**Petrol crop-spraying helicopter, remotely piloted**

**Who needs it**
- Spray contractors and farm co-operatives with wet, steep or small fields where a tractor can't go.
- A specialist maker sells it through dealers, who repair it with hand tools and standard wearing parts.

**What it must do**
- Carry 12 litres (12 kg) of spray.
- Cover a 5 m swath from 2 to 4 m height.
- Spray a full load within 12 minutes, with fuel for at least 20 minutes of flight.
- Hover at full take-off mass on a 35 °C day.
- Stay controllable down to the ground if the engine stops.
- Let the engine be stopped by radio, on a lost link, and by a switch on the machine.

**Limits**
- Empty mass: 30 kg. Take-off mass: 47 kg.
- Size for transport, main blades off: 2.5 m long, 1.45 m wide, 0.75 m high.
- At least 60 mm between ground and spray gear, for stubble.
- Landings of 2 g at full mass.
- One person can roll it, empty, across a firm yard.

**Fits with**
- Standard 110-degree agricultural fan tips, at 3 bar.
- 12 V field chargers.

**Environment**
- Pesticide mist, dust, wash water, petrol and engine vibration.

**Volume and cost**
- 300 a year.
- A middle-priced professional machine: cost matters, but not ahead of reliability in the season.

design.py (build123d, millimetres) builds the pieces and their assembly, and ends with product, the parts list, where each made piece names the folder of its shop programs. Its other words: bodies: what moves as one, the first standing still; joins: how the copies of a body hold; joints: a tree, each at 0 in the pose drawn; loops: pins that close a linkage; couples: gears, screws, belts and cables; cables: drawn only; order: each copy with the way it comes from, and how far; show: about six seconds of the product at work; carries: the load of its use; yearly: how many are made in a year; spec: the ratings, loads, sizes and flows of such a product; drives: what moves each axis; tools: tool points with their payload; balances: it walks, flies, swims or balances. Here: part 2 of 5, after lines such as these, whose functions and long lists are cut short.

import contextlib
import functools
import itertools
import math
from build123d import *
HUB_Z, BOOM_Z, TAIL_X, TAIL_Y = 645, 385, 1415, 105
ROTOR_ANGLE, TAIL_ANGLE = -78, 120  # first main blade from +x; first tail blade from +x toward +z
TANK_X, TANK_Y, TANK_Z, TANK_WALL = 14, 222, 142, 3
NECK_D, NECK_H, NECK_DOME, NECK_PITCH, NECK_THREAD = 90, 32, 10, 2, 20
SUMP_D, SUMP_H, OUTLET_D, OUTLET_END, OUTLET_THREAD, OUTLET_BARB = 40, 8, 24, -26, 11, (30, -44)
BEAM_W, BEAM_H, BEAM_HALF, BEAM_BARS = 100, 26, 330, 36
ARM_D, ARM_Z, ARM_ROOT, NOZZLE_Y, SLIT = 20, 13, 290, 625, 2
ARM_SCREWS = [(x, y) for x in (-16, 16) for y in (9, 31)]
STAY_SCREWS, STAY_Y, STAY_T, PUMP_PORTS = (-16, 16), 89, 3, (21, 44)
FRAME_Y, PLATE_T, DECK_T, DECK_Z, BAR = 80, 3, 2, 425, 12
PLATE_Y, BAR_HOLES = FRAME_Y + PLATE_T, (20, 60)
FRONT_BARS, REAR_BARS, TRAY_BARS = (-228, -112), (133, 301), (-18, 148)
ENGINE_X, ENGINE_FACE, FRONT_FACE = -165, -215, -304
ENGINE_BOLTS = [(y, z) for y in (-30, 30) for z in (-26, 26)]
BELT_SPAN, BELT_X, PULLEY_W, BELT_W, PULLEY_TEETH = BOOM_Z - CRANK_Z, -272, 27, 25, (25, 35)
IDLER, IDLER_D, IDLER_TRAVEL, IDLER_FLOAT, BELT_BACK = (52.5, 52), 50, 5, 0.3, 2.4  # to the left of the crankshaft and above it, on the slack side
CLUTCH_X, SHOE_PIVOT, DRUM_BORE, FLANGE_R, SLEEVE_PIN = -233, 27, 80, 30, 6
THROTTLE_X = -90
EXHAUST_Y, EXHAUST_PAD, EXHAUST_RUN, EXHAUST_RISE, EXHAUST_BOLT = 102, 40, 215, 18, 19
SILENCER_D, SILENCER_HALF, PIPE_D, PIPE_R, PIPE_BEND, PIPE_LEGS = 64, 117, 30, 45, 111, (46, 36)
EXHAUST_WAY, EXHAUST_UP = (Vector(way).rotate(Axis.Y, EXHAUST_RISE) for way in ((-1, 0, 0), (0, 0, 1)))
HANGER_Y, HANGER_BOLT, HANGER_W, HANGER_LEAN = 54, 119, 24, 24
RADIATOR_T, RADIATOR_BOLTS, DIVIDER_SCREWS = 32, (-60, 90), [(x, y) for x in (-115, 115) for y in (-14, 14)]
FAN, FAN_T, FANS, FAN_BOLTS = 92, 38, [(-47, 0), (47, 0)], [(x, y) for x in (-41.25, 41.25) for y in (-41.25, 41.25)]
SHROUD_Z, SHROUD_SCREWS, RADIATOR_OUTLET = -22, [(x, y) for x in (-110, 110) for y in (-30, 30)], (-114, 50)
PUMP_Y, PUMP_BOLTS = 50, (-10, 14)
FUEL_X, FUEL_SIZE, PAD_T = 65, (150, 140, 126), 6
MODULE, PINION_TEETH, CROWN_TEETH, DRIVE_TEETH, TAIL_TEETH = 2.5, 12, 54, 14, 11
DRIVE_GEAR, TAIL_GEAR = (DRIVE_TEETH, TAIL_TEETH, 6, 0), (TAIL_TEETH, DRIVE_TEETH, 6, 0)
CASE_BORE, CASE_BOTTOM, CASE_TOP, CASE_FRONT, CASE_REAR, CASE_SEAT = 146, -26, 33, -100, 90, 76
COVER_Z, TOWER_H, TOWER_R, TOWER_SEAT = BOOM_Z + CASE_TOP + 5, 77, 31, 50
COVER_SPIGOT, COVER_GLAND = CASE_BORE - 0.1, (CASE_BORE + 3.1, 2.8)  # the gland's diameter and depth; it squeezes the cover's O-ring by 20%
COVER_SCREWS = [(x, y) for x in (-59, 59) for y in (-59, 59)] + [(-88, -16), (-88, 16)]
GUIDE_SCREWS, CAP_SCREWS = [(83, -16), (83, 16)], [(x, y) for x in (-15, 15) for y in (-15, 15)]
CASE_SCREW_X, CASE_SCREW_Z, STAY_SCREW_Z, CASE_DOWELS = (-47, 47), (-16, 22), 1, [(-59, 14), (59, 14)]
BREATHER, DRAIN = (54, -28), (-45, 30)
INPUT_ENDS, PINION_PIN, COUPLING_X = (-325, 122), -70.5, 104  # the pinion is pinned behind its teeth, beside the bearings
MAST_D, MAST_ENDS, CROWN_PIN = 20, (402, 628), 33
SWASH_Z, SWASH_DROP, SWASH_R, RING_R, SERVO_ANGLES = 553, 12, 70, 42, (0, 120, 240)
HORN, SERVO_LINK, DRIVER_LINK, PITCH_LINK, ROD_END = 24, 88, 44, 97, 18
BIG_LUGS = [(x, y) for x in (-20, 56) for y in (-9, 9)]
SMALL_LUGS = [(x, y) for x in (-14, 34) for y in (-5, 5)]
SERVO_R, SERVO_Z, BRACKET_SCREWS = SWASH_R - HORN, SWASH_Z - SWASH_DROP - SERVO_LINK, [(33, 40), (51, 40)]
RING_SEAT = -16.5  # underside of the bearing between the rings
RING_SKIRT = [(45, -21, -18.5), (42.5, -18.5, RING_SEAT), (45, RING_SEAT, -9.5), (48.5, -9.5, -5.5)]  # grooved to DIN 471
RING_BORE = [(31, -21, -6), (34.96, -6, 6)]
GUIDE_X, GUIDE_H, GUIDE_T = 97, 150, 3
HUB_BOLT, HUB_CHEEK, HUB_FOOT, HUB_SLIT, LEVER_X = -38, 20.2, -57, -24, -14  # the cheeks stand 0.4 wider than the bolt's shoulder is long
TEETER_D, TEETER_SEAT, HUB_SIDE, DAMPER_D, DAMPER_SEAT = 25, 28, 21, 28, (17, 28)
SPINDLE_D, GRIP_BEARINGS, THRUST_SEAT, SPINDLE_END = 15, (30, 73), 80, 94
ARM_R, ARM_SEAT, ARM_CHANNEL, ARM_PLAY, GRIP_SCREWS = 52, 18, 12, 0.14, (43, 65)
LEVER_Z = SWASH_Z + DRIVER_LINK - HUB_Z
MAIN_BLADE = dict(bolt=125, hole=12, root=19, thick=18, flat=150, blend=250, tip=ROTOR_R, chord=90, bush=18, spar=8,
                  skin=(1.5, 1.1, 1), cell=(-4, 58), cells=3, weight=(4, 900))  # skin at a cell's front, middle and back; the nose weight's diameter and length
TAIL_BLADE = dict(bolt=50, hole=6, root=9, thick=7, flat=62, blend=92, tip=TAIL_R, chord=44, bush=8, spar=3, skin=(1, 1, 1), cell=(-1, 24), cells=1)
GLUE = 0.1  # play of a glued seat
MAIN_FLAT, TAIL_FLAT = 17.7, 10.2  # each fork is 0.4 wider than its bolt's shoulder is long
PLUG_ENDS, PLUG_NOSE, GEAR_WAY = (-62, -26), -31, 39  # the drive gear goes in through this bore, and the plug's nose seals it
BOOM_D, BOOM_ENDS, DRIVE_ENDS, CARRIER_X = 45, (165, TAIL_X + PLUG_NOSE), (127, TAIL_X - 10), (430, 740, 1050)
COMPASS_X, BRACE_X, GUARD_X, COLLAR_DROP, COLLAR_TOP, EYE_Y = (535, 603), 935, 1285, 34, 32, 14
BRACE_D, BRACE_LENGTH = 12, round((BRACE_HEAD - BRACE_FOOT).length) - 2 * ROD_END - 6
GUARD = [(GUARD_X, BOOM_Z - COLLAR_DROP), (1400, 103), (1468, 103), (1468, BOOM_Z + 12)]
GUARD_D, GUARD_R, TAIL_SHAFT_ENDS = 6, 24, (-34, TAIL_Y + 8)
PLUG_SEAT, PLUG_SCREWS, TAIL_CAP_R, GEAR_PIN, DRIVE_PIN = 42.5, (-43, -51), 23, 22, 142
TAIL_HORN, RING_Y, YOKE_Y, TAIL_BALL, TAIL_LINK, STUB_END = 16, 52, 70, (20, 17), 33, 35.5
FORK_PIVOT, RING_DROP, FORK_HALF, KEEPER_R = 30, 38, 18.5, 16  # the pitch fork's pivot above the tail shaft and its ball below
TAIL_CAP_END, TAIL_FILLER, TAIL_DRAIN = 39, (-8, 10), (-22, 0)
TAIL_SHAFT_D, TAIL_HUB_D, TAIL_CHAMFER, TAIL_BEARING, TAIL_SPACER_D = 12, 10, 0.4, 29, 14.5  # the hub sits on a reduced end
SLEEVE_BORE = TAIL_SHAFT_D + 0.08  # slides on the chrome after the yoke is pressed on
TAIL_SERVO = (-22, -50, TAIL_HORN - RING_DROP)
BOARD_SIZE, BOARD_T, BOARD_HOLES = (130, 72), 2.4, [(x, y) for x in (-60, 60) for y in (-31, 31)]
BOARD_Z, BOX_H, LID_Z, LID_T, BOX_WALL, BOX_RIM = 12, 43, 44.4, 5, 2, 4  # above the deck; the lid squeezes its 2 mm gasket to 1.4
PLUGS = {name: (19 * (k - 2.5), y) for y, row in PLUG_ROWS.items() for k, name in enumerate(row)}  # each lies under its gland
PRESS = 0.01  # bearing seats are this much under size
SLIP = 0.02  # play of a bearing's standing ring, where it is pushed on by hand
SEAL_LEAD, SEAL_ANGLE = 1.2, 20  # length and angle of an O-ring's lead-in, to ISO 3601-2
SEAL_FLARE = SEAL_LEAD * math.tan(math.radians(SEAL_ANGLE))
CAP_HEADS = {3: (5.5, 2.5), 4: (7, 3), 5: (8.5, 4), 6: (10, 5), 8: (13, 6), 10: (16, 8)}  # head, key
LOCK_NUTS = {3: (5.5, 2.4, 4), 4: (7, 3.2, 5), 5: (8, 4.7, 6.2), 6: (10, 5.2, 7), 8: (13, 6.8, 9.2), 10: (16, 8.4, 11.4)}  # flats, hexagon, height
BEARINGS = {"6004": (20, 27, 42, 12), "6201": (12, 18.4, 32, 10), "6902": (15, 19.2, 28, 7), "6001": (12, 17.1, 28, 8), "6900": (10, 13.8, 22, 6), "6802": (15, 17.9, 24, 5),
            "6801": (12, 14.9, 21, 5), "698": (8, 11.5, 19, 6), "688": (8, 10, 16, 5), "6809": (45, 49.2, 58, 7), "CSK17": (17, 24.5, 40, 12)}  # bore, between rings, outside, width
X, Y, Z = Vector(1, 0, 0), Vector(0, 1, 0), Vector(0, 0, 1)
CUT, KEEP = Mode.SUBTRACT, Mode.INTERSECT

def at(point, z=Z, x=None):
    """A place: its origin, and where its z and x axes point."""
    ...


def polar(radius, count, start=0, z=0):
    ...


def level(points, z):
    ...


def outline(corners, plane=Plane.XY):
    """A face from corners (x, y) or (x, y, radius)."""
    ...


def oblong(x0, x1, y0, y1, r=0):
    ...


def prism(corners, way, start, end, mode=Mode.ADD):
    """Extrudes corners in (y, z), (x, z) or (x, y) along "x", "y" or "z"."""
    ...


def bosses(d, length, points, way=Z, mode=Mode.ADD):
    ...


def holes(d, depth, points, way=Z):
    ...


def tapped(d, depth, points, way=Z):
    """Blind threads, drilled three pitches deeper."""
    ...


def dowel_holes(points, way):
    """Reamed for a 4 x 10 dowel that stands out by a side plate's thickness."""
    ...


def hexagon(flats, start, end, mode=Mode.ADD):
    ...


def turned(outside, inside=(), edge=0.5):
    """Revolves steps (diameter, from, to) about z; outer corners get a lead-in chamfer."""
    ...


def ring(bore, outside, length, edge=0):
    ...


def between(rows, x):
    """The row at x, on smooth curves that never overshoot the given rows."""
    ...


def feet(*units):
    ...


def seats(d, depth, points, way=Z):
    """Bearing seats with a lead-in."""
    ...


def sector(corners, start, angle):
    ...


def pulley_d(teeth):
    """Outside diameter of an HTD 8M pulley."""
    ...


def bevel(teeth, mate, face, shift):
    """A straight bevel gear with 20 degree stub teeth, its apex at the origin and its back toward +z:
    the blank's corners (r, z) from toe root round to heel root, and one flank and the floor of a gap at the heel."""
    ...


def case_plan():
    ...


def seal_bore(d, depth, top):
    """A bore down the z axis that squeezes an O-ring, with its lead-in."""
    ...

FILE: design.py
def make_gear_case():
    plan = Pos(0, 0, CASE_BOTTOM) * case_plan()
    with BuildPart() as case:
        extrude(plan, CASE_TOP - CASE_BOTTOM, Z)
        holes(CASE_BORE, CASE_TOP - CASE_BOTTOM - 5, [(0, 0, CASE_TOP)], -Z)
        seal_bore(*COVER_GLAND, CASE_TOP)
        holes(27, CASE_REAR - CASE_FRONT, [(CASE_FRONT, 0, 0)], X)
        for x, way in ((CASE_FRONT, X), (CASE_REAR, -X)):
            seats(32 - PRESS, abs(x) - CASE_SEAT, [(x, 0, 0)], way)
            tapped(4, 8, [(x, y, z) for y, z in CAP_SCREWS], way)
        tapped(4, 9, level(COVER_SCREWS + GUIDE_SCREWS, CASE_TOP), -Z)
        for s in (-1, 1):
            tapped(5, 11, [(x, s * FRAME_Y, z) for x in CASE_SCREW_X for z in (*CASE_SCREW_Z, STAY_SCREW_Z)], -s * Y)
            dowel_holes([(x, s * FRAME_Y, z) for x, z in CASE_DOWELS], -s * Y)
        holes(8, 5, level([DRAIN], CASE_BOTTOM))
    return case.part


def make_case_cover():
    plan, inner, outer = case_plan(), CASE_BORE / 2 - 3, COVER_SPIGOT / 2
    with BuildPart() as cover:
        extrude(plan, 5, -Z)
        revolve(outline([(inner, -5), (inner, -10), (outer - SEAL_FLARE, -10), (outer, SEAL_LEAD - 10), (outer, -5)], Plane.XZ), Axis.Z)  # spigot
        seal_bore(TOWER_SEAT, 5, 0)
        holes(4.5, 5, COVER_SCREWS + GUIDE_SCREWS, -Z)
        holes(4, 5, polar(TOWER_R, 6, 30) + [Vector(p).rotate(Axis.Z, a) for p in BRACKET_SCREWS for a in SERVO_ANGLES], -Z)  # sealed by the screws' locking compound
        holes(8, 5, [BREATHER], -Z)
    return cover.part


def spigot(d, floor, z=0):
    """Steps of a pilot that is grooved for a 1.5 O-ring."""
    return [(d, z - 4, z - 3), (floor, z - 3, z - 1), (d, z - 1, z)]


def make_mast_tower():
    with BuildPart() as tower:
        turned([*spigot(TOWER_SEAT - 0.03, TOWER_SEAT - 2.5), (72, 0, 5), (49, 5, TOWER_H)], [(42 - PRESS, -4, 18), (38, 18, TOWER_H - 12), (42 - PRESS, TOWER_H - 12, TOWER_H)])
        holes(4.5, 5, polar(TOWER_R, 6, 30))
    return tower.part


def make_seal_cap():
    with BuildPart() as cap:
        turned([*spigot(31.95, 29.5), (51, 0, 7)], [(21, -4, 0), (24, 0, 7)])
        holes(4.5, 7, CAP_SCREWS)
    return cap.part


def shaft(d, ends, pins, edge=0.5):
    """Ground bar with cross holes (diameter, place, direction)."""
    with BuildPart() as bar:
        turned([(d, *ends)], edge=edge)
        for size, z, way in pins:
            holes(size, 2 * d, [Z * z - way * d], way)
    return bar.part


def make_input_shaft():
    return shaft(12, INPUT_ENDS, [(4, BELT_X + SLEEVE_PIN, Y), (4, PINION_PIN, Y), (4, COUPLING_X + 9, Y)])


def make_mast():
    return shaft(MAST_D, MAST_ENDS, [(6, BOOM_Z + CROWN_PIN, X.rotate(Axis.Z, 180 / CROWN_TEETH - ROTOR_ANGLE)), (8, HUB_Z + HUB_BOLT, X)])


def make_drive_shaft():
    return shaft(8, DRIVE_ENDS, [(3 - 2 * PRESS, DRIVE_PIN, X), (3, TAIL_X - GEAR_PIN, X)], 0)


def tail_shaft_steps():
    (start, end), shoulder = TAIL_SHAFT_ENDS, TAIL_Y - 9
    return [(TAIL_SHAFT_D, start, shoulder), (TAIL_HUB_D, shoulder, end)]


def make_tail_shaft():
    with BuildPart() as bar:
        turned(tail_shaft_steps(), edge=TAIL_CHAMFER)
        for z, way in ((-GEAR_PIN, X.rotate(Axis.Z, TAIL_ANGLE)), (TAIL_Y, Y)):
            holes(3, 2 * TAIL_SHAFT_D, [Z * z - way * TAIL_SHAFT_D], way)
    return bar.part


def make_coupling():
    with BuildPart() as coupling:
        turned([(20, 0, 46)], [(12, 0, 19), (8.05, 19, 46)], 1)
        holes(4, 20, [(0, -10, 9)], Y)
        flank = [(3.5, 46.5), (1.55, 42.5), (1.55, 33, 1.55)]  # the drive shaft's solid pin finds this slot by its flare, and floats in it
        prism(flank + [(-y, *rest) for y, *rest in flank[::-1]], "x", -11, 11, CUT)
    return coupling.part


# ======== Swashplate and its servos' mounts
def make_servo_bracket():
    z = SERVO_Z - COVER_Z
    with BuildPart() as bracket:
        prism([(26, 0), (46, 0), (46, 6), (34, 6), (34, z + 62), (26, z + 62)], "x", SERVO_R - 19.5, SERVO_R + 19.5)
        prism(oblong(SERVO_R - 15.3, SERVO_R + 15.3, z - 15.3, z + 51.3, 3.2), "y", 26, 34, CUT)
        holes(4, 8, [(SERVO_R + r, 26, z + up) for up, r in BIG_LUGS], Y)
        holes(4.5, 6, BRACKET_SCREWS)
    return bracket.part


def star(radius, reach, count):
    with BuildSketch() as plan:
        Circle(radius)
        with PolarLocations(reach / 2, count):
            Rectangle(reach, 12)
        fillet(plan.vertices().filter_by(lambda v: math.hypot(v.X, v.Y) < radius + 0.1), 6)
    return plan.sketch


def make_fixed_ring():
    plan = Pos(0, 0, RING_SEAT) * star(34, SWASH_R - 6, 3)
    with BuildPart() as fixed:
        extrude(plan, 8.5, Z)
        seats(58 - PRESS, 7, [(0, 0, RING_SEAT)])
        holes(55, 9, [(0, 0, RING_SEAT)])
        holes(4, 9, polar(32.5, 3, z=RING_SEAT))
        for p in polar(SWASH_R - 6, 3):
            tapped(4, 9, [p - Z * SWASH_DROP], -p)
    return fixed.part


def make_turning_ring():
    plan = star(25, RING_R - 6, 4)
    with BuildPart() as turning:
        turned([*RING_SKIRT, (2 * RING_R, -5.5, 6)], RING_BORE, 0.6)
        extrude(plan, 22, both=True, mode=KEEP)
        tapped(4, 6.5, polar(21, 2, 45, 6), -Z)
        for p in polar(RING_R - 6, 4):
            tapped(4, 9, [p], -p)
    return turning.part


def make_guide_roller():
    return ring(5.05, 7, 24, 0.3)


def guide_face():
    """The guide's upright, as (y, z)."""
    return [(-22, 0), (22, 0), (22, 25), (10, GUIDE_H, 8), (-10, GUIDE_H, 8), (-22, 25)], oblong(-3.6, 3.6, 93, 143, 3.6)


def make_swash_guide():
    x, t = GUIDE_X, GUIDE_T
    face, slot = guide_face()
    with BuildPart() as guide:
        prism([(x - 21, 0), (x + t, 0, 2 * t + 1), (x + t, GUIDE_H), (x, GUIDE_H), (x, t, t + 1), (x - 21, t)], "y", -22, 22)
        prism(face, "x", x - 21, x + t, KEEP)
        prism(slot, "x", x, x + t, CUT)
        holes(4.5, t, GUIDE_SCREWS)
    return guide.part


def link_rod(centres):
    with BuildPart() as rod:
        turned([(7, ROD_END, centres - ROD_END)])
        tapped(4, 12, [(0, 0, ROD_END)])
        tapped(4, 12, [(0, 0, centres - ROD_END)], -Z)
    return rod.part


def make_servo_rod():
    return link_rod(SERVO_LINK)


# ======== Rotor head and blades
def make_pitch_rod():
    return link_rod(PITCH_LINK)


def eye_link(centres):
    with BuildPart() as link:
        prism([(-5, -5, 5), (centres - ROD_END, -5), (centres - ROD_END, 5), (-5, 5, 5)], "z", -3.9, 3.9)
        holes(5, 8, [(0, 0, -4)])
        tapped(4, 12, [(centres - ROD_END, 0, 0)], -X)
    return link.part


def make_driver_link():
    return eye_link(DRIVER_LINK)


def make_driver_lever():
    reach = RING_R - LEVER_X
    with BuildPart() as lever:
        prism([(-6, 16.1), (38, 16.1, 5), (47, 4), (reach + 6, 4), (reach + 6, 13), (52, 13, 5), (43, 23.9), (-6, 23.9)], "z", -6, 6)
        prism(oblong(-6, reach + 6, -6, 6, 6), "y", 0, 24, KEEP)
        holes(5, 24, [(0, 0, 0)], Y)
        holes(4, 24, [(reach, 0, 0)], Y)
    return lever.part


def hub_blank():
    """The spindle lies along x and the teeter pin along y."""
    floor, end = DAMPER_SEAT
    side = [(16, HUB_FOOT, 3), (16, -30, 6), (HUB_SIDE, -18, 6), (HUB_SIDE, HUB_SIDE, 6)]
    with BuildPart() as hub:
        bosses(40, 2 * end, [(-end, 0, 0)], X)
        prism(side + [(-y, z, r) for y, z, r in side[::-1]], "x", -HUB_CHEEK, HUB_CHEEK)
        holes(SPINDLE_D + 4, 2 * end, [(-end, 0, 0)], X)  # room for 6 degrees of teeter
        seats(MAST_D + 0.02, MAST_ENDS[1] - HUB_Z - HUB_FOOT, [(0, 0, HUB_FOOT)])
        holes(8, 2 * HUB_CHEEK, [(-HUB_CHEEK, 0, HUB_BOLT)], X)
        for s in (-1, 1):
            seats(DAMPER_D, end - floor, [(s * end, 0, 0)], -s * X)
            seats(TEETER_SEAT - 2 * PRESS, HUB_SIDE, [(0, s * HUB_SIDE, 0)], -s * Y)
            tapped(4, 9, [(s * LEVER_X, s * 16, LEVER_Z)], -s * Y)
    return hub.part


def make_rotor_hub():
    """The cross bolt draws the slit stem onto the mast."""
    blank = hub_blank()
    with BuildPart() as hub:
        add(blank)
        prism(oblong(-HUB_SIDE, HUB_SIDE, HUB_FOOT, HUB_SLIT), "x", -SLIT / 2, SLIT / 2, CUT)
    return hub.part


def make_teeter_pin():
    # Takes lift and torque from the spindle to the hub, so that the dampers only spring the teeter
    with BuildPart() as teeter:
        turned([(TEETER_D - 0.04, -HUB_SIDE - 1, HUB_SIDE + 1)])
        holes(SPINDLE_D, 2 * TEETER_D, [(-TEETER_D, 0, 0)], X)
    return teeter.part


def make_head_damper():
    return ring(SPINDLE_D - 0.4, DAMPER_D, DAMPER_SEAT[1] - DAMPER_SEAT[0] + 0.5)  # squeezed 0.5 by its shim


def spindle_steps():
    # The grips' bearings slide on, so that the thrust bearings alone take the blades' pull
    return [(12 - SLIP, -SPINDLE_END, -THRUST_SEAT - 1), (SPINDLE_D - SLIP, -THRUST_SEAT - 1, THRUST_SEAT + 1), (12 - SLIP, THRUST_SEAT + 1, SPINDLE_END)]


def make_spindle():
    with BuildPart() as spindle:
        turned(spindle_steps())
        for s in (-1, 1):
            tapped(8, 20, [(0, 0, s * SPINDLE_END)], -s * Z)
    return spindle.part


def make_damper_shim():
    with BuildPart() as shim:
        turned([(21, 0, 1.2), (18.5, 1.2, 2)], [(SPINDLE_D + 0.1, 0, 2)], 0)
    return shim.part


def make_grip_spacer():
    return ring(SPINDLE_D + 0.1, 18, GRIP_BEARINGS[1] - GRIP_BEARINGS[0] - 7, 0.3)


def make_thrust_shim():
    """Backs the thrust race over its whole face, and bears on the ball bearing's outer ring only."""
    with BuildPart() as shim:
        turned([(28, 0, 3)], [(23, 0, 0.4), (16, 0.4, 3)], 0)
    return shim.part


def make_spindle_washer():
    return ring(8.2, 20, 3, 0.3)


def grip_blank():
    (inner, outer), seat = GRIP_BEARINGS, 28 - PRESS
    with BuildPart() as grip:
        turned([(41, inner, 140)], [(seat, inner, inner + 7), (22, inner + 7, outer), (seat, outer, THRUST_SEAT - 0.5), (28.5, THRUST_SEAT - 0.5, 140)])
        revolve(outline([(20.5, 78), (22, 78), (22, 140), (19, 140), (19, 98)], Plane.XZ), Axis.Z, mode=CUT)
    return grip.part


def make_main_grip():
    """Along z from the mast; +x is the leading side."""
    half, blank = MAIN_BLADE["thick"] / 2 + 0.02, grip_blank()
    with BuildPart() as grip:
        add(blank)
        prism(oblong(-half, half, 100, 150, 5.5), "x", -20, 20, CUT)
        for s in (-1, 1):
            prism(oblong(-20, 20, s * MAIN_FLAT, s * 20), "z", 108, 140, CUT)
        prism(oblong(-ARM_CHANNEL / 2, ARM_CHANNEL / 2, 20, 76, 5.2), "x", ARM_SEAT, 21, CUT)  # this channel keys the pitch arm
        holes(4, 10, [(ARM_SEAT, 0, z) for z in GRIP_SCREWS], -X)
        holes(MAIN_BLADE["hole"] + 0.1, 40, [(0, -20, MAIN_BLADE["bolt"])], Y)
    return grip.part


def make_pitch_arm():
    x, back, half = ARM_R - 6, ARM_SEAT + 8, (ARM_CHANNEL - ARM_PLAY) / 2
    with BuildPart() as arm:
        prism([(ARM_SEAT, 70), (ARM_SEAT, 31), (23.5, 31, 4.5), (x - 8, 6, 5), (x - 8, -6), (x, -6), (x, 10, 5), (34, 33, 5), (back, 37, 4.5), (back, 70, 2)], "y", -half, half)
        holes(4.5, 8, [(ARM_SEAT, 0, z) for z in GRIP_SCREWS], X)
        holes(4, 8, [(x, 0, 0)], -X)
    return arm.part


def aerofoil(chord):
    """Upper side of a NACA 0013 section, from its nose at -y; the pitch axis is at quarter chord."""
    stations = [(k / 11) ** 2.2 for k in range(12)]
    return [(chord * (s - 0.25), 0.65 * chord * (0.2969 * s ** 0.5 - 0.126 * s - 0.3516 * s ** 2 + 0.2843 * s ** 3 - 0.1036 * s ** 4) + 0.4 * s) for s in stations]


def blade_plan(bolt, root, flat, blend, tip, chord, **_):
    return [(bolt - root, -root, root - 1), (flat, -root), (2 * blend - flat, -chord / 4 - 0.5), (tip, -chord / 4 - 0.5), (tip, chord * 0.75 - 0.5),
            (blend, chord * 0.75 - 0.5), (flat, root, 12), (bolt - root, root, root - 1)]


def spar_path(bolt, blend, tip, bush, spar, **_):
    """From the tip along the nose, round the root's bush, and out again to the end of the blend."""
    r = (bush + spar) / 2
    return Wire([Edge.make_line((tip - 10, -r), (bolt, -r)), Edge.make_three_point_arc((bolt, -r), (bolt - r, 0), (bolt, r)), Edge.make_line((bolt, r), (blend - spar, r))])


def blade_spar(size, play=0):
    # A steel rod weights the nose, and its loop hangs the blade on its bush
    path = spar_path(**size)
    with BuildPart() as rod:
        with BuildSketch(Plane(at(path @ 0, -X, Y))):
            Circle((size["spar"] + play) / 2)
        sweep(path=path)
    return rod.part


def bush_seat(bush, spar, thick, **_):
    """Diameter and depth of the bush's hole, and of the recess in which epoxy beds the loop on the bush."""
    return [(bush + GLUE, thick / 2 + 0.3), (bush + spar, spar / 2 - 0.2)]


def weight_place(weight, **size):
    """The nose weight's inner end. It lies one bond line ahead of the spar, and ends beside it at the tip."""
    d, length = weight
    return spar_path(**size) @ 0 - Vector(length, (size["spar"] + d) / 2 + GLUE)


def weight_bed(size):
    """Shut toward the tip, and open to the spar's groove, so that epoxy beds the nose weight on the spar."""
    (d, length), (x, y, _) = size["weight"], weight_place(**size)
    r = (d + GLUE) / 2
    with BuildPart() as bed:
        prism(oblong(x - r, x + length + r, y - r, y + d + r), "z", -d, r)
        fillet(bed.edges().filter_by(lambda e: e.center().Z > 0.1 - d), d / 2)
    return bed.part


def cell_roof(chord, skin, cell, **_):
    """Three points (y, z) of the arc under the skin."""
    return [(y, between(aerofoil(chord), y)[1] - t) for y, t in zip((cell[0], sum(cell) / 2, cell[1]), skin)]


def cell_spans(blend, tip, cells, **_):
    pitch = (tip - blend - 2) / cells
    return [(blend + k * pitch, blend + (k + 1) * pitch - 4) for k in range(cells)]


def blade_cell(size, start, end):
    roof, d = cell_roof(**size), size["spar"]
    with BuildPart() as cell:
        with BuildSketch(Plane.YZ.offset(start)):
            with BuildLine():
                ThreePointArc(*roof)
                Polyline(roof[2], (roof[2][0], -d), (roof[0][0], -d), roof[0])
            make_face()
        extrude(amount=end - start, dir=X)
        fillet(cell.edges().filter_by(lambda e: e.center().Z > 0.1 - d), d / 2)
    return cell.part


def blade_half(size, side):
    """The upper or lower half of a hollow blade."""
    upper, half, start = aerofoil(size["chord"]), size["thick"] / 2, size["bolt"] - size["root"]
    skin = upper[::-1] + [(y, -z) for y, z in upper[1:]]
    path, groove = spar_path(**size), blade_spar(size, GLUE)
    cells = [blade_cell(size, *span) for span in cell_spans(**size)]
    beds = [weight_bed(size)] if "weight" in size else []
    with BuildPart() as piece:
        with BuildSketch(Plane.YZ.offset(size["flat"])):
            with BuildLine():
                for k in range(0, len(skin) - 1, 2):
                    ThreePointArc(*skin[k:k + 3])
                Line(skin[0], skin[-1])
            make_face()
        extrude(amount=size["tip"], dir=X)
        prism([(start - 1, -half), (size["flat"], -half), (size["blend"] - 2, 0), (size["flat"], half), (start - 1, half)], "y", -size["chord"], size["chord"])
        prism(blade_plan(**size), "z", 0, half + 1, KEEP)
        add([groove, *cells, *beds], mode=CUT)
        add([Solid.make_sphere((size["spar"] + GLUE) / 2, Plane(at(path @ end, X, Y)), 0) for end in (0, 1)], mode=CUT)
        for d, depth in bush_seat(**size):
            holes(d, depth, [(size["bolt"], 0)])
        if side < 0:
            mirror(about=Plane.XY, mode=Mode.REPLACE)
    return piece.part


def blade_bush(size):
    return ring(size["hole"] + 0.1, size["bush"], size["thick"], 0.3)


def make_main_blade():
    return blade_half(MAIN_BLADE, 1)


def make_main_blade_underside():
    return blade_half(MAIN_BLADE, -1)


def make_main_blade_spar():
    return blade_spar(MAIN_BLADE)


def make_main_blade_weight():
    # A brass rod in the nose brings the blade's balance ahead of the pitch axis, against flutter
    with BuildPart() as rod:
        bosses(*MAIN_BLADE["weight"], [(0, 0, 0)], X)
    return rod.part


def make_main_blade_bush():
    return blade_bush(MAIN_BLADE)


# ======== Tail
def make_tail_blade():
    return blade_half(TAIL_BLADE, 1)


def make_tail_blade_underside():
    return blade_half(TAIL_BLADE, -1)


def make_tail_blade_spar():
    return blade_spar(TAIL_BLADE)


def make_tail_blade_bush():
    return blade_bush(TAIL_BLADE)


def plug_screws():
    """Place along x from the tail shaft, and outward direction, of the screws through case, boom and plug."""
    return [(PLUG_SCREWS[0], Z), (PLUG_SCREWS[0], -Z), (PLUG_SCREWS[0], -Y), (PLUG_SCREWS[1], -Y)]


def make_boom():
    start, end = BOOM_ENDS
    with BuildPart() as boom:
        bosses(BOOM_D, end - start, [(start, 0, 0)], X)
        holes(BOOM_D - 3, end - start, [(start, 0, 0)], X)
        holes(PLUG_SEAT, PLUG_NOSE - PLUG_ENDS[0] + 2, [(end, 0, 0)], -X)
        for x, way in plug_screws():
            holes(4.2, 30, [(TAIL_X + x, 0, 0)], way)
    return boom.part


def make_bearing_carrier():
    # Rides in the boom on an O-ring
    with BuildPart() as carrier:
        turned([(41, -2, 1), (37, 1, 5), (41, 5, 8)], [(15, -2, 0), (19 - 6 * PRESS, 0, 8)], 0)
    return carrier.part


def make_boom_plug():
    # Carries the drive shaft's last two bearings and the seals that keep the oil out of the boom
    (start, end), nose = PLUG_ENDS, GEAR_WAY - 0.05
    with BuildPart() as plug:
        turned([(PLUG_SEAT - 0.1, start, PLUG_NOSE), (nose, PLUG_NOSE, end - 3.5), (GEAR_WAY - 2.5, end - 3.5, end - 1.5), (nose, end - 1.5, end)],
               [(19 - PRESS, start, start + 6), (16, start + 6, end - 7), (19 - PRESS, end - 7, end)], 0.6)
        for z, way in plug_screws():
            holes(4, 30, [(0, 0, z)], (way.Y, way.Z, 0))
    return plug.part


def make_tail_case():
    guard = GUARD[-1][0] - TAIL_X
    with BuildPart() as case:
        prism([(-56, -26), (26, -26, 26), (26, 26, 26), (-56, 26)], "y", -26, 26)
        with BuildSketch(Plane.XZ.offset(EYE_Y)) as tongue:
            Circle(26)
            add(outline(oblong(0, guard + 10, -12, 12, 5)))
            fillet(tongue.vertices().filter_by(lambda v: 20 < v.X < 25), 6.5)
        extrude(amount=8, both=True)
        seats(38, 26, [(0, -26, 0)], Y)
        seats(38, 26, [(0, 26, 0)], -Y)
        seats(BOOM_D + 0.05, 56 + PLUG_NOSE, [(-56, 0, 0)], X)
        seats(GEAR_WAY, -6 - PLUG_NOSE, [(PLUG_NOSE, 0, 0)], X)
        holes(8, 16, level([TAIL_FILLER], 26), -Z)  # for 15 ml of oil
        holes(8, 9, level([TAIL_DRAIN], -26))
        for s in (-1, 1):
            tapped(3, 7, [(p.X, s * 26, p.Y) for p in polar(TAIL_CAP_R, 4, 45)], -s * Y)
        for x, way in plug_screws():
            holes(4.2, 30, [(x, 0, 0)], way)
        holes(GUARD_D + 0.2, 24, [(guard, -EYE_Y, -12)])
        holes(4, 8, [(guard, -EYE_Y, 0)], -Y)
    return case.part


def make_tail_cap():
    """Its outer bore takes a lip seal on the right, and an end cover on the left."""
    floor = TAIL_BEARING + BEARINGS["6801"][3]
    with BuildPart() as cap:
        turned([*spigot(37.97, 35.5, 26), (52, 26, 30), (26, 30, TAIL_CAP_END)], [(21 - PRESS, 22, floor), (18, floor, TAIL_CAP_END)])
        holes(3.4, 4, polar(TAIL_CAP_R, 4, 45, 26))
    return cap.part


def make_tail_spacer():
    return ring(TAIL_SHAFT_D + 0.1, TAIL_SPACER_D, round(TAIL_BEARING + bevel(*TAIL_GEAR)[0][0][1] - 0.05, 1), 0.3)


def make_tail_servo_bracket():
    y, z = TAIL_SERVO[1], TAIL_SERVO[2] + 10
    with BuildPart() as bracket:
        prism([(-56, -26), (-56, -30), (-38, -30), (-38, y - 14), (-32, y - 14), (-32, -26)], "z", z - 28, z + 28)
        prism(oblong(y - 10.3, y + 10.3, z - 20.3, z + 20.3, 2.2), "x", -38, -32, CUT)
        holes(3.4, 6, [(-38, y + v, TAIL_SERVO[2] + up) for up, v in SMALL_LUGS], X)
        holes(4.2, 4, [(x, -26, 0) for x in PLUG_SCREWS], -Y)
    return bracket.part


def make_tail_pushrod():
    return eye_link(RING_Y - TAIL_SERVO[1])


def make_tail_link():
    return eye_link(TAIL_LINK)

def make_fork_bracket():
    """Saddles the right cap's boss, under its two upper screws."""
    with BuildPart() as bracket:
        prism(oblong(-21, 21, 7, FORK_PIVOT + 5, 3), "y", 30, 34)
        prism(oblong(-FORK_HALF, FORK_HALF, FORK_PIVOT - 5, FORK_PIVOT + 5), "y", 34, RING_Y + 5)
        holes(26.05, 4, [(0, 30, 0)], Y)
        holes(3.4, 4, [(p.X, 30, p.Y) for p in polar(TAIL_CAP_R, 4, 45)[:2]], Y)
        for s in (-1, 1):
            tapped(4, 7, [(s * FORK_HALF, RING_Y, FORK_PIVOT)], -s * X)
    return bracket.part


def make_pitch_fork():
    """Pushes the ring from both sides, level with the shaft's axis, so that the sleeve cannot cock."""
    inner, outer, top, foot = FORK_HALF + 0.1, FORK_HALF + 7.9, FORK_PIVOT + 5, -RING_DROP - 5
    side = [(inner, -22.5, 4.2), (inner, top), (outer, top), (outer, -28.5, 10), (4, -28.5, 4.2), (4, foot)]
    with BuildPart() as fork:
        prism(side + [(-x, *rest) for x, *rest in side[::-1]], "y", -5, 5)
        prism(oblong(-2.52, 2.52, -3.5, 3, 2.52), "x", -outer, outer, CUT)
        holes(5, 2 * outer, [(-outer, 0, FORK_PIVOT)], X)
        holes(4, 8, [(-4, 0, -RING_DROP)], X)
    return fork.part


def make_pitch_sleeve():
    start, end = RING_Y - 6.5, YOKE_Y + 15
    with BuildPart() as sleeve:
        turned([(17.5, start, RING_Y - 4), (15.01, RING_Y - 4, YOKE_Y + 4), (14.6, YOKE_Y + 4, end)], [(SLEEVE_BORE, start, end)], 0.3)
    return sleeve.part


def make_pitch_ring():
    """The blades pull the bearing outboard, against the shoulder at +z; the keeper shuts the other side."""
    with BuildPart() as pitch_ring:
        with BuildSketch() as plan:
            Circle(15)
            Rectangle(2 * FORK_HALF, 9)
            Rectangle(8, 2 * KEEPER_R + 7)
            fillet(plan.vertices().filter_by(lambda v: math.hypot(v.X, v.Y) < 15.1), 4.2)
        extrude(amount=4, both=True)
        seats(24 - PRESS, 5, [(0, 0, -4)])
        holes(21, 8, [(0, 0, -4)])
        holes(3, 8, polar(KEEPER_R, 2, 90, -4))
        holes(4, 2 * FORK_HALF, [(-FORK_HALF, 0, 0)], X)
    return pitch_ring.part


def make_bearing_keeper():
    with BuildPart() as keeper:
        bosses(30, 1, [(0, 0)])
        prism(oblong(-4, 4, -KEEPER_R - 3.5, KEEPER_R + 3.5, 2), "z", 0, 1)
        holes(21, 1, [(0, 0)])
        holes(3.4, 1, polar(KEEPER_R, 2, 90))
    return keeper.part


def make_pitch_yoke():
    x, y = TAIL_BALL[0], TAIL_BALL[1] - 4
    with BuildPart() as yoke:
        prism([(x + 5, y), (-9, y, 6), (-12, -2, 5), (-x - 5, -2), (-x - 5, -y), (9, -y, 6), (12, 2, 5), (x + 5, 2)], "z", -4, 4)
        bosses(17.6, YOKE_Y - RING_Y - 1, [(0, 0, 0)], -Z)
        holes(14.96, YOKE_Y - RING_Y + 3, [(0, 0, 4)], -Z)
        for s in (-1, 1):
            holes(4, y - 2, [(s * x, s * y, 0)], -s * Y)
    return yoke.part


def tail_hub_blank():
    # The grips' bearings slide on the stubs, as on the main spindle
    with BuildPart() as hub:
        turned([(8 - SLIP, -STUB_END, -10), (10, -10, -8), (16, -8, 8), (10, 8, 10), (8 - SLIP, 10, STUB_END)], edge=0.3)
        for s in (-1, 1):
            tapped(5, 11, [(0, 0, s * STUB_END)], -s * Z)
    return hub.part


def make_tail_hub():
    blank = tail_hub_blank()
    with BuildPart() as hub:
        add(blank)
        holes(TAIL_HUB_D + 0.01, 20, [(-10, 0, 0)], X)
        holes(3, 20, [(0, -10, 0)], Y)
    return hub.part


def make_tail_grip():
    half = TAIL_BLADE["thick"] / 2 + 0.02
    with BuildPart() as grip:
        turned([(23, 10, 58)], [(16 - PRESS, 10, 15), (13.4, 15, 25), (16 - PRESS, 25, 30), (16.5, 30, 58)], 0.3)
        prism(oblong(-half, half, 38, 70, 2.6), "x", -12, 12, CUT)
        for s in (-1, 1):
            prism(oblong(-12, 12, s * TAIL_FLAT, s * 12), "z", 43, 58, CUT)
        prism(oblong(TAIL_BALL[1] - 6, 12, -12, 12), "z", 10, 26, CUT)
        holes(4, 12, [(0, 0, TAIL_BALL[0])], X)
        holes(TAIL_BLADE["hole"] + 0.1, 24, [(0, -12, TAIL_BLADE["bolt"])], Y)
    return grip.part


def make_boom_collar():
    with BuildPart() as piece:
        with BuildSketch() as plan:
            Circle(BOOM_D / 2 + 4)
            add(outline(oblong(6 - EYE_Y, EYE_Y - 6, -COLLAR_DROP - 6, COLLAR_TOP)))
            fillet(plan.vertices().filter_by(lambda v: 20 < abs(v.Y) < 28), 3.2)
            Circle(BOOM_D / 2, mode=CUT)
            add(outline(oblong(-SLIT / 2, SLIT / 2, -50, 0)), mode=CUT)
        extrude(amount=6, both=True)
        holes(4.2, 20, [(-10, -COLLAR_DROP, 0)], X)
        holes(4, 12, [(0, COLLAR_TOP, 0)], -Y)
    return piece.part


def make_brace():
    return ring(BRACE_D - 2, BRACE_D, BRACE_LENGTH)


def make_brace_plug():
    with BuildPart() as plug:
        turned([(BRACE_D, 0, 3), (BRACE_D - 2 - GLUE, 3, 25)], edge=0.3)
        tapped(4, 12, [(0, 0, 0)])
    return plug.part


def guard_path():
    points = [Vector(x, -EYE_Y, z) for x, z in GUARD]
    return [points[0] + (points[1] - points[0]).normalized() * ROD_END, *points[1:]]


def make_tail_guard():
    path = guard_path()
    with BuildPart() as guard:
        with BuildLine():
            FilletPolyline(*path, radius=GUARD_R)
        with BuildSketch(Plane(at(path[0], path[1] - path[0], Y))):
            Circle(GUARD_D / 2)
        sweep()
        tapped(4, 12, [path[0]], path[1] - path[0])
    return guard.part


def make_guard_sleeve():
    return ring(GUARD_D + 0.1, 11, 205)


def make_antenna_post():
    return ring(4.2, 8, 32, 0.3)


# ======== Spray gear
def beam_holes():
    """Diameter and places, from the middle of the beam."""
    return [(5.5, [(s * BEAM_BARS, t * BAR_HOLES[1]) for s in (-1, 1) for t in (-1, 1)]), (SUMP_D + 2, [(0, s * TANK_Y) for s in (-1, 1)]),
            (4.5, [(x, s * (ARM_ROOT + y)) for x, y in ARM_SCREWS for s in (-1, 1)] + feet((0, 0))), (50, [(0, s * 122) for s in (-1, 1)])]


def make_spray_beam():
    half, t = BEAM_W / 2, DECK_T
    with BuildPart() as beam:
        prism([(-half, -BEAM_H), (-half, 0, 2 * t), (half, 0, 2 * t), (half, -BEAM_H), (half - t, -BEAM_H), (half - t, -t, t), (t - half, -t, t), (t - half, -BEAM_H)], "y", -BEAM_HALF, BEAM_HALF)
        for d, points in beam_holes():
            holes(d, t, points, -Z)
    return beam.part


def make_arm_clamp():
    with BuildPart() as clamp:
        prism([(-22, 0), (22, 0), (22, 2 * ARM_Z, 2), (-22, 2 * ARM_Z, 2)], "y", 0, BEAM_HALF - ARM_ROOT)
        holes(ARM_D, 40, [(0, 0, ARM_Z)], Y)
        prism(oblong(0, 22, ARM_Z - SLIT / 2, ARM_Z + SLIT / 2), "y", 0, 40, CUT)
        holes(4.5, 2 * ARM_Z, ARM_SCREWS)
    return clamp.part


def make_spray_arm():
    return ring(ARM_D - 2, ARM_D, NOZZLE_Y + 14 - ARM_ROOT)


def make_stay_block():
    with BuildPart() as block:
        Box(110, BAR, BAR)
        holes(5.5, BAR, [(x, -BAR / 2, 0) for x in CASE_SCREW_X], Y)
        holes(4, BAR, [(TANK_X + x, 0, -BAR / 2) for x in STAY_SCREWS])
    return block.part


def make_neck_stay():
    # Rings the tank's neck and bears on its shoulder, so that the sump stays in the beam
    y = STAY_Y - TANK_Y
    with BuildPart() as stay:
        bosses(NECK_D + 14, STAY_T, [(0, 0)])
        prism(oblong(-24, 24, y - 5.5, 0, 4), "z", 0, STAY_T)
        holes(NECK_D + 2, STAY_T, [(0, 0)])
        holes(4.5, STAY_T, [(x, y) for x in STAY_SCREWS])
    return stay.part


def make_power_board():
    length, width = BOARD_SIZE
    with BuildPart() as board:
        prism(oblong(-length / 2, length / 2, -width / 2, width / 2), "z", 0, BOARD_T)
        holes(3.2, BOARD_T, BOARD_HOLES)
    return board.part


def round_the_board(margin):
    x, y = BOARD_SIZE[0] / 2 + 1 + margin, BOARD_SIZE[1] / 2 + 1 + margin
    return oblong(-x, x, -y, y, 2 + margin)


def make_board_box():
    # Keeps spray and wash water off the power board
    with BuildPart() as box:
        prism(round_the_board(BOX_WALL), "z", 0, BOX_H)
        prism(round_the_board(BOX_RIM), "z", BOX_H - 3, BOX_H)
        prism(round_the_board(0), "z", BOX_WALL, BOX_H, CUT)
        holes(3.4, BOX_WALL, BOARD_HOLES)
    return box.part


def make_box_gasket():
    with BuildPart() as gasket:
        prism(round_the_board(BOX_RIM), "z", 0, 2)
        prism(round_the_board(-1), "z", 0, 2, CUT)
    return gasket.part


def make_box_lid():
    with BuildPart() as lid:
        prism(round_the_board(BOX_RIM), "z", 0, LID_T)
        holes(3.6, LID_T, BOARD_HOLES)
        holes(12, LID_T, PLUGS.values())  # M12 x 1.5 to EN 60423
    return lid.part


def make_damping_pad():
    # Self-adhesive foam under controller and fuel tank
    with BuildPart() as pad:
        prism(oblong(-33, 33, -25, 25, 4), "z", 0, PAD_T)
    return pad.part


# ======== Bought parts
def make_cap_screw(d, length):
    head, key = CAP_HEADS[d]
    with BuildPart() as screw:
        turned([(d, -length, 0), (head, 0, d)], edge=0)
        hexagon(key, d / 2, d, CUT)
    return screw.part


def make_hex_bolt(d, length, flats, height):
    with BuildPart() as bolt:
        hexagon(flats, 0, height)
        bosses(d, length, [(0, 0)], -Z)
    return bolt.part


def make_button_screw(d, length):
    r, h = 0.95 * d, 0.55 * d
    with BuildPart() as screw:
        revolve(outline([(0, -length), (d / 2, -length), (d / 2, 0), (r, 0), (r, h / 4), (0.45 * r, h), (0, h)], Plane.XZ), Axis.Z)
        hexagon(0.62 * d, h / 3, h, CUT)
    return screw.part


def make_set_screw():
    with BuildPart() as screw:
        turned([(4, -6, 0)], edge=0.45)
        hexagon(2, -2, 0, CUT)
    return screw.part


def make_shoulder_screw(d, length, thread, reach, rim=2, head=4):
    """Its shoulder stands on z = 0."""
    with BuildPart() as screw:
        turned([(thread, -reach, 0), (d - 0.04, 0, length), (d + 2 * rim, length, length + head)], edge=0)
        hexagon(0.75 * head, length + 0.4 * head, length + head, CUT)
    return screw.part


def make_lock_nut(d):
    flats, body, height = LOCK_NUTS[d]
    with BuildPart() as nut:
        hexagon(flats, 0, body)
        bosses(0.92 * flats, height, [(0, 0)])
        holes(d, height, [(0, 0)])
    return nut.part


def make_plain_nut(d, flats, height):
    with BuildPart() as nut:
        hexagon(flats, 0, height)
        holes(d, height, [(0, 0)])
    return nut.part


def make_insert():
    with BuildPart() as insert:
        turned([(4, -4, 0)], [(3, -4, 0)], 0)
    return insert.part


def make_lid_pillar():
    with BuildPart() as pillar:
        hexagon(5.5, 0, LID_Z - BOARD_Z - BOARD_T)
        bosses(3, 6, [(0, 0)], -Z)
        holes(3, 8, [(0, 0, LID_Z - BOARD_Z - BOARD_T)], -Z)
    return pillar.part


def make_cable_gland():
    with BuildPart() as gland:
        revolve(outline([(3.5, -8), (6, -8), (6, 5.5), (8.4, 5.5), (8.4, 16), (6, 22), (3.5, 22)], Plane.XZ), Axis.Z)
        hexagon(15, 0, 3.5)
        holes(7, 4, [(0, 0)])
    return gland.part


def make_stud(d, length):
    with BuildPart() as stud:
        turned([(d, -length, 0)], edge=0)
    return stud.part


def make_spring_pin(d, length):
    return ring(d / 2, d + 0.04, length, 0.3)


def make_dowel(d, length):
    with BuildPart() as dowel:
        turned([(d + PRESS, 0, length)], edge=0.4)
    return dowel.part


def make_key(width, length):
    with BuildPart() as key:
        prism(oblong(-width / 2, width / 2, 0, length, width / 2), "x", 0, width)
    return key.part


def ball_track(size, play):
    # The parting between a bearing's rings; the row of balls is a band on the inner one
    _, d, _, width = BEARINGS[size]
    a, b = width / 3 - play / 4, 2 * width / 3 + play / 4
    return [(d + play, 0, a), (d + play + 1, a, b), (d + play, b, width)]


def make_inner_ring(size):
    bore, _, _, width = BEARINGS[size]
    with BuildPart() as inner:
        turned(ball_track(size, 0), [(bore, 0, width)], 0)
    return inner.part


def make_outer_ring(size):
    _, _, outside, width = BEARINGS[size]
    with BuildPart() as outer:
        turned([(outside, 0, width)], ball_track(size, 0.1), 0)
    return outer.part


def make_cord_ring(bore, cord):
    with BuildPart() as piece:
        Torus((bore + cord) / 2, cord / 2)
    return piece.part


def make_circlip():
    """It has no lugs, and clears the standing washers by 2.7."""
    with BuildPart() as clip:
        turned([(50.6, 0, 1.75)], [(42.5, 0, 1.75)], 0)
        prism(oblong(0, 30, -2, 2), "z", 0, 2, CUT)
    return clip.part


def make_swash_ball():
    with BuildPart() as ball:
        Sphere(14.5)
        Box(30, 30, 16, mode=KEEP)
        holes(MAST_D + 0.08, 16, [(0, 0, -8)])  # 20 E10 as sold: 20.04 to 20.12
    return ball.part


def make_swash_socket():
    with BuildPart() as socket:
        Cylinder(17.5, 12)
        Sphere(14.55, mode=CUT)
    return socket.part


def make_rod_end():
    with BuildPart() as eye:
        Cylinder(7, 4.2)
        bosses(4, ROD_END + 4, [(6, 0, 0)], X)
        Sphere(5.04, mode=CUT)
    return eye.part


def make_rod_end_ball():
    with BuildPart() as ball:
        Sphere(5)
        Cylinder(2.7, 12)
        holes(4.05, 12, [(0, 0, -6)])
    return ball.part


def make_swash_servo():
    with BuildPart() as servo:
        prism(oblong(-15, 51, -15, 15, 3.5), "z", -60, 0)
        prism(oblong(-24, 60, -14, 14, 3), "z", -12, -8)
        holes(4.3, 4, level(BIG_LUGS, -12))
        holes(8.1, 8, [(0, 0)], -Z)
    return servo.part


def make_small_servo():
    with BuildPart() as servo:
        prism(oblong(-10, 30, -10, 10, 2.5), "z", -38, 0)
        prism(oblong(-17.5, 37.5, -9, 9, 2), "z", -10, -7.5)
        holes(3.3, 3, level(SMALL_LUGS, -10))
        holes(8.1, 8, [(0, 0)], -Z)
    return servo.part


def make_horn(radius=HORN):
    """The splined output of a servo, or the throttle spindle, with its lever."""
    with BuildPart() as horn:
        bosses(8, 11, [(0, 0, -8)])
        prism([(-6, -6.5, 5.5), (radius + 4.5, -4, 4), (radius + 4.5, 4, 4), (-6, 6.5, 5.5)], "z", 3, 8)
        holes(4, 5, [(radius, 0, 3)])
    return horn.part


def make_engine():
    face, carburettor = ENGINE_FACE - ENGINE_X, THROTTLE_X - ENGINE_X
    with BuildPart() as engine:
        prism(oblong(-42, 42, -39, 39, 12), "x", face, -face)
        bosses(40, 6, [(face, 0, 0)], -X)
        for s in (-1, 1):
            bosses(74, 150, [(0, 0, 0)], s * Y)  # water jacket, head and plug cap
            bosses(64, 168, [(0, 0, 0)], s * Y)
            bosses(20, 198, [(0, 0, 0)], s * Y)
            bosses(12, 52, [(14, s * 60, 0)])  # coolant stubs
            pad = Plane(at((0, s * EXHAUST_Y, 0), EXHAUST_WAY, EXHAUST_UP))
            extrude(outline(oblong(-26, 26, -15, 15, 10), pad), EXHAUST_PAD, EXHAUST_WAY)
            holes(20, 20, [pad.from_local_coords((0, 0, EXHAUST_PAD))], -EXHAUST_WAY)
            holes(5, 12, [pad.from_local_coords(p) for p in polar(EXHAUST_BOLT, 2, z=EXHAUST_PAD)], -EXHAUST_WAY)
        bosses(44, 84, [(-38, 0, 56)], X)  # starter-generator
        prism(oblong(-19, 19, -19, 19, 6), "x", -face, 92)
        bosses(16, 47.5, [(carburettor, 0, 0)], -Y)
        bosses(62, 40, [(92, 0, 0)], X)  # air filter
        holes(8.1, 8, [(carburettor, -47.5, 0)], Y)
        holes(20.1, 98.1, [(face - 6, 0, 0)], X)
        holes(58, 28.1, [(-14.05, 0, 0)], X)
        holes(6, 14, [(face, y, z) for y, z in ENGINE_BOLTS], X)
    return engine.part


def make_crankshaft():
    with BuildPart() as crank:
        turned([(20, -110, -82), (56, -82, -54), (20, -54, 0), (15, 0, 18), (12, 18, 27), (10, 27, 35)], edge=0.3)
        prism(oblong(-2.5, 2.5, 2, 16, 2.5), "x", 4.5, 8, CUT)
    return crank.part


def make_clutch_lining():
    """Its heel lies 25 degrees past the shoe's pivot, and lifts 0.6 off the drum at idle."""
    with BuildPart() as lining:
        sector(oblong(DRUM_BORE / 2 - 2, DRUM_BORE / 2 - 0.02, 0, 15.6), 25, 63)
    return lining.part


def band(r0, r1, span, start, end, mode=Mode.ADD):
    """The hull of a circle at the origin and another at y = span."""
    lean = math.asin((r0 - r1) / span)
    a, b = Vector(r0 * math.cos(lean), r0 * math.sin(lean), start), Vector(r1 * math.cos(lean), span + r1 * math.sin(lean), start)
    c, d = Vector(-b.X, b.Y, start), Vector(-a.X, a.Y, start)
    rim = Wire([Edge.make_line(a, b), Edge.make_three_point_arc(b, (0, span + r1, start), c), Edge.make_line(c, d), Edge.make_three_point_arc(d, (0, -r0, start), a)])
    extrude(Face(rim), end - start, Z, mode=mode)


def belt_face(height):
    """The outline at this height over the pulleys' rims; the idler presses on the belt's back."""
    small, large = (pulley_d(teeth) / 2 for teeth in PULLEY_TEETH)
    wheels = [(Vector(), small + height), (Vector(IDLER), height - BELT_BACK - IDLER_D / 2), (Y * BELT_SPAN, large + height)]
    runs = []
    for (a, r), (b, s) in zip(wheels, wheels[1:] + wheels[:1]):
        out = (b - a).normalized().rotate(Axis.Z, -math.degrees(math.acos((r - s) / (b - a).length)))
        runs.append(Edge.make_line(a + out * r, b + out * s))
    return Face(Wire([edge for a, b in zip(runs, runs[1:] + runs[:1]) for edge in (a, Edge.make_tangent_arc(a @ 1, a % 1, b @ 0))]))


def make_belt():
    with BuildPart() as belt:
        extrude(belt_face(BELT_BACK - 0.02), BELT_W, Z)
        extrude(belt_face(0.02), BELT_W, Z, mode=CUT)
    return belt.part


def make_cable_tie(tube, lead):
    with BuildPart() as tie:
        band(tube / 2 + 1, lead / 2 + 1.5, (tube + lead) / 2, -2, 2)
        band(tube / 2, lead / 2 + 0.5, (tube + lead) / 2, -2, 2, CUT)
    return tie.part


def make_strap(width, height, r):
    half = width / 2
    with BuildPart() as strap:
        prism([(-half - 1.5, -DECK_T - 1.5, 1.5), (half + 1.5, -DECK_T - 1.5, 1.5), (half + 1.5, height + 1.5, r + 1.5), (-half - 1.5, height + 1.5, r + 1.5)], "x", -12.5, 12.5)
        prism([(-half, -DECK_T), (half, -DECK_T), (half, height, r), (-half, height, r)], "x", -12.5, 12.5, CUT)
    return strap.part


def make_radiator():
    half = RADIATOR_T / 2
    with BuildPart() as radiator:
        prism(oblong(-125, 125, SHROUD_Z, half, 4), "y", -72, 72)
        prism(oblong(-102, 102, -66, 66), "z", SHROUD_Z, -half, CUT)  # tanks and side rails enclose a plenum under the core
        with Locations(*[(0, y, 0) for y in range(-56, 57, 8)]):
            Box(204, 3, RADIATOR_T, mode=CUT)
        for s in (-1, 1):
            bosses(16, 8, [(x, s * 72, 0) for x in RADIATOR_BOLTS], s * Y)
            holes(5, 11, [(x, s * FRAME_Y, 0) for x in RADIATOR_BOLTS], -s * Y)
        bosses(12, 14, [(125, -50, 0), (125, 50, 0)], X)
        bosses(12, 14, level([RADIATOR_OUTLET], SHROUD_Z), -Z)
        holes(4, 9, level(DIVIDER_SCREWS, half), -Z)
        holes(4, 9, level(SHROUD_SCREWS, SHROUD_Z))
    return radiator.part


def make_fan():
    with BuildPart() as fan:
        prism(oblong(-FAN / 2, FAN / 2, -FAN / 2, FAN / 2, 5), "z", 0, FAN_T)
        holes(FAN - 3, FAN_T, [(0, 0)])
        holes(4.5, FAN_T, FAN_BOLTS)
        bosses(44, FAN_T - 2, [(0, 0)])
        with Locations((0, 0, 5)), PolarLocations(FAN / 4, 7):
            Box(FAN / 2 - 2, 2, 10)
    return fan.part


def make_coolant_pump():
    """Hangs from the front bulkhead, motor down; its origin is on the foot, level with the crankshaft."""
    with BuildPart() as pump:
        bosses(40, 92, [(-22, 0, -92)])
        fillet(pump.edges().sort_by(Axis.Z)[0], 10)
        bosses(43, 24, [(-22, 0, -4)])
        prism(oblong(-34, 12, -17, 21, 4), "x", -4, 0)
        bosses(12, 34, [(-22, 0, 8)], -X)
        bosses(12, 34, [(-22, 0, 8)], Y)
        holes(5.5, 4, [(0, -28, z) for z in PUMP_BOLTS], -X)
    return pump.part


def make_box(length, width, height, screwed=False):
    """A cased unit that stands on z = 0."""
    with BuildPart() as box:
        prism(oblong(-length / 2, length / 2, -width / 2, width / 2, 5), "z", 0, height)
        fillet(box.edges().group_by(Axis.Z)[-1], 3)
        if screwed:
            holes(4, 8, feet((0, 0)))
    return box.part


def make_battery():
    case, lug = make_box(100, 70, 60), (FRONT_BARS[1] - FRONT_BARS[0]) / 2
    with BuildPart() as battery:
        add(case)
        prism(oblong(-lug - 7, lug + 7, -10, 10, 4), "z", 0, 4)
        holes(5.5, 4, polar(lug, 2))
    return battery.part


def make_header_bottle():
    with BuildPart() as bottle:
        turned([(44, 0, 78), (28, 78, 92)], edge=3)
        holes(4, 8, feet((0, 0)))
    return bottle.part


def make_compass():
    screws = polar((COMPASS_X[1] - COMPASS_X[0]) / 2, 2)
    case = make_box(108, 56, 30)
    with BuildPart() as box:
        add(case)
        holes(4.3, 30, screws)
        holes(8, 30, [p + Z * 8 for p in screws])
    return box.part


def make_antenna():
    with BuildPart() as puck:
        bosses(64, 28, [(0, 0)])
        fillet(puck.edges().sort_by(Axis.Z)[-1], 12)
        fillet(puck.edges().sort_by(Axis.Z)[0], 3)
        bosses(4, 40, [(0, 0)], -Z)
    return puck.part


def make_plug(reach, height):
    """Breather or drain plug, M8."""
    with BuildPart() as plug:
        bosses(8, reach, [(0, 0)], -Z)
        hexagon(12, 0, height)
    return plug.part


def make_toggle_switch():
    with BuildPart() as switch:
        prism(oblong(-10, 10, -17, 17, 2), "z", -24, -3)
        prism(oblong(-7, 7, -14, 14), "z", -30, -24)  # covered terminals
        turned([(12, -3, 9), (6, 9, 26)])
    return switch.part


def make_charge_socket():
    with BuildPart() as inlet:
        turned([(17, -16, -3), (12, -3, 9)], edge=0.8)
    return inlet.part


def make_regulator():
    """Finned, with the lugs of a small servo."""
    with BuildPart() as regulator:
        prism(oblong(-19, 39, -12, 40, 4), "z", 0, 2.5)
        prism(oblong(-10, 30, -12, 40, 3), "z", 0, 24)
        with Locations(*[(x, 14, 24) for x in range(-5, 26, 6)]):
            Box(3, 56, 14, mode=CUT)
        holes(3.3, 2.5, SMALL_LUGS)
    return regulator.part


def make_lagging():
    """Keeps the silencer's heat from belt, clutch, pump and shell."""
    end = SILENCER_HALF + 1
    with BuildPart() as wrap:
        turned([(SILENCER_D + 12, -end - 6, end + 6)], edge=4)
        holes(SILENCER_D + 0.1, 2 * end, [(0, 0, -end)])
        holes(23, SILENCER_D, [(0, 0, s * EXHAUST_Y) for s in (-1, 1)], -X)
        holes(PIPE_D + 1, SILENCER_D, [(0, 0, 0)], X.rotate(Axis.Z, -EXHAUST_RISE))
        gap = outline(oblong(-SILENCER_D / 2 - 2, 1 - SILENCER_D / 2, -8, 40)).rotate(Axis.Z, HANGER_LEAN - EXHAUST_RISE)
        for s in (-1, 1):
            extrude(Pos(0, 0, s * HANGER_Y) * gap, HANGER_W / 2 + 1, both=True, mode=CUT)
    return wrap.part


def make_cable_clip(bore):
    """Its screw stands on the z axis; the leads run along x."""
    centre = (-5, bore / 2 + 5, bore / 2 + 1.5)
    with BuildPart() as clip:
        prism(oblong(-5, 5, -5, centre[1]), "z", 0, 2.5)
        bosses(bore + 2.8, 10, [centre], X)
        holes(bore, 10, [centre], X)
        holes(3.4, 2.5, [(0, 0)])
    return clip.part


def make_fuel_filler():
    with BuildPart() as filler:
        turned([(4.5, -22, -12), (16, -12, -3), (12, -3, 9)], [(3, -22, 0), (8, 0, 9)], 0)
    return filler.part


def make_fuel_stopper():
    with BuildPart() as stopper:
        turned([(25, -10, 0), (32, 0, 4)], edge=0)
        bosses(5, 14, polar(7, 3))
    return stopper.part


def make_tank_cap():
    with BuildPart() as cap:
        bosses(NECK_D + 15, NECK_H + 1, [(0, 0, 4)])
        fillet(cap.edges().sort_by(Axis.Z)[-1], 8)
        holes(NECK_D, NECK_H, [(0, 0)])
        holes(NECK_D + 2, NECK_H - NECK_THREAD, [(0, 0)])
        holes(1.5, 50, [(0, 0)])  # vent
    return cap.part


def make_tank_outlet():
    """Screws onto the tank's stub from below and carries no load; the barb points to -y."""
    (reach, z), seat, rim = OUTLET_BARB, OUTLET_END - 1.6, OUTLET_END + OUTLET_THREAD - 2
    with BuildPart() as outlet:
        hexagon(30, seat - 4, rim)
        bosses(18, seat - z + 8, [(0, 0, seat)], -Z)
        bosses(9, reach, [(0, 0, z)], -Y)
        holes(OUTLET_D, rim - seat, [(0, 0, seat)])
        holes(10, seat - z + 3.5, [(0, 0, seat)], -Z)
        holes(6.5, reach, [(0, 0, z)], -Y)
    return outlet.part


def make_spray_pump():
    with BuildPart() as pump:
        prism(oblong(-24, 24, -24, 24, 4), "z", 0, 12)
        bosses(48, 75, [(0, -5, 32)], Y)
        prism(oblong(-27, 27, 5, 59, 10), "y", -55, -5)
        for z in PUMP_PORTS:  # strainer and tee below, flow meter and tee above
            bosses(20, 20, [(0, -55, z)], -Y)
            bosses(9, 52, [(-26, -66, z)], X)
        holes(4, 8, feet((0, 0)))
    return pump.part
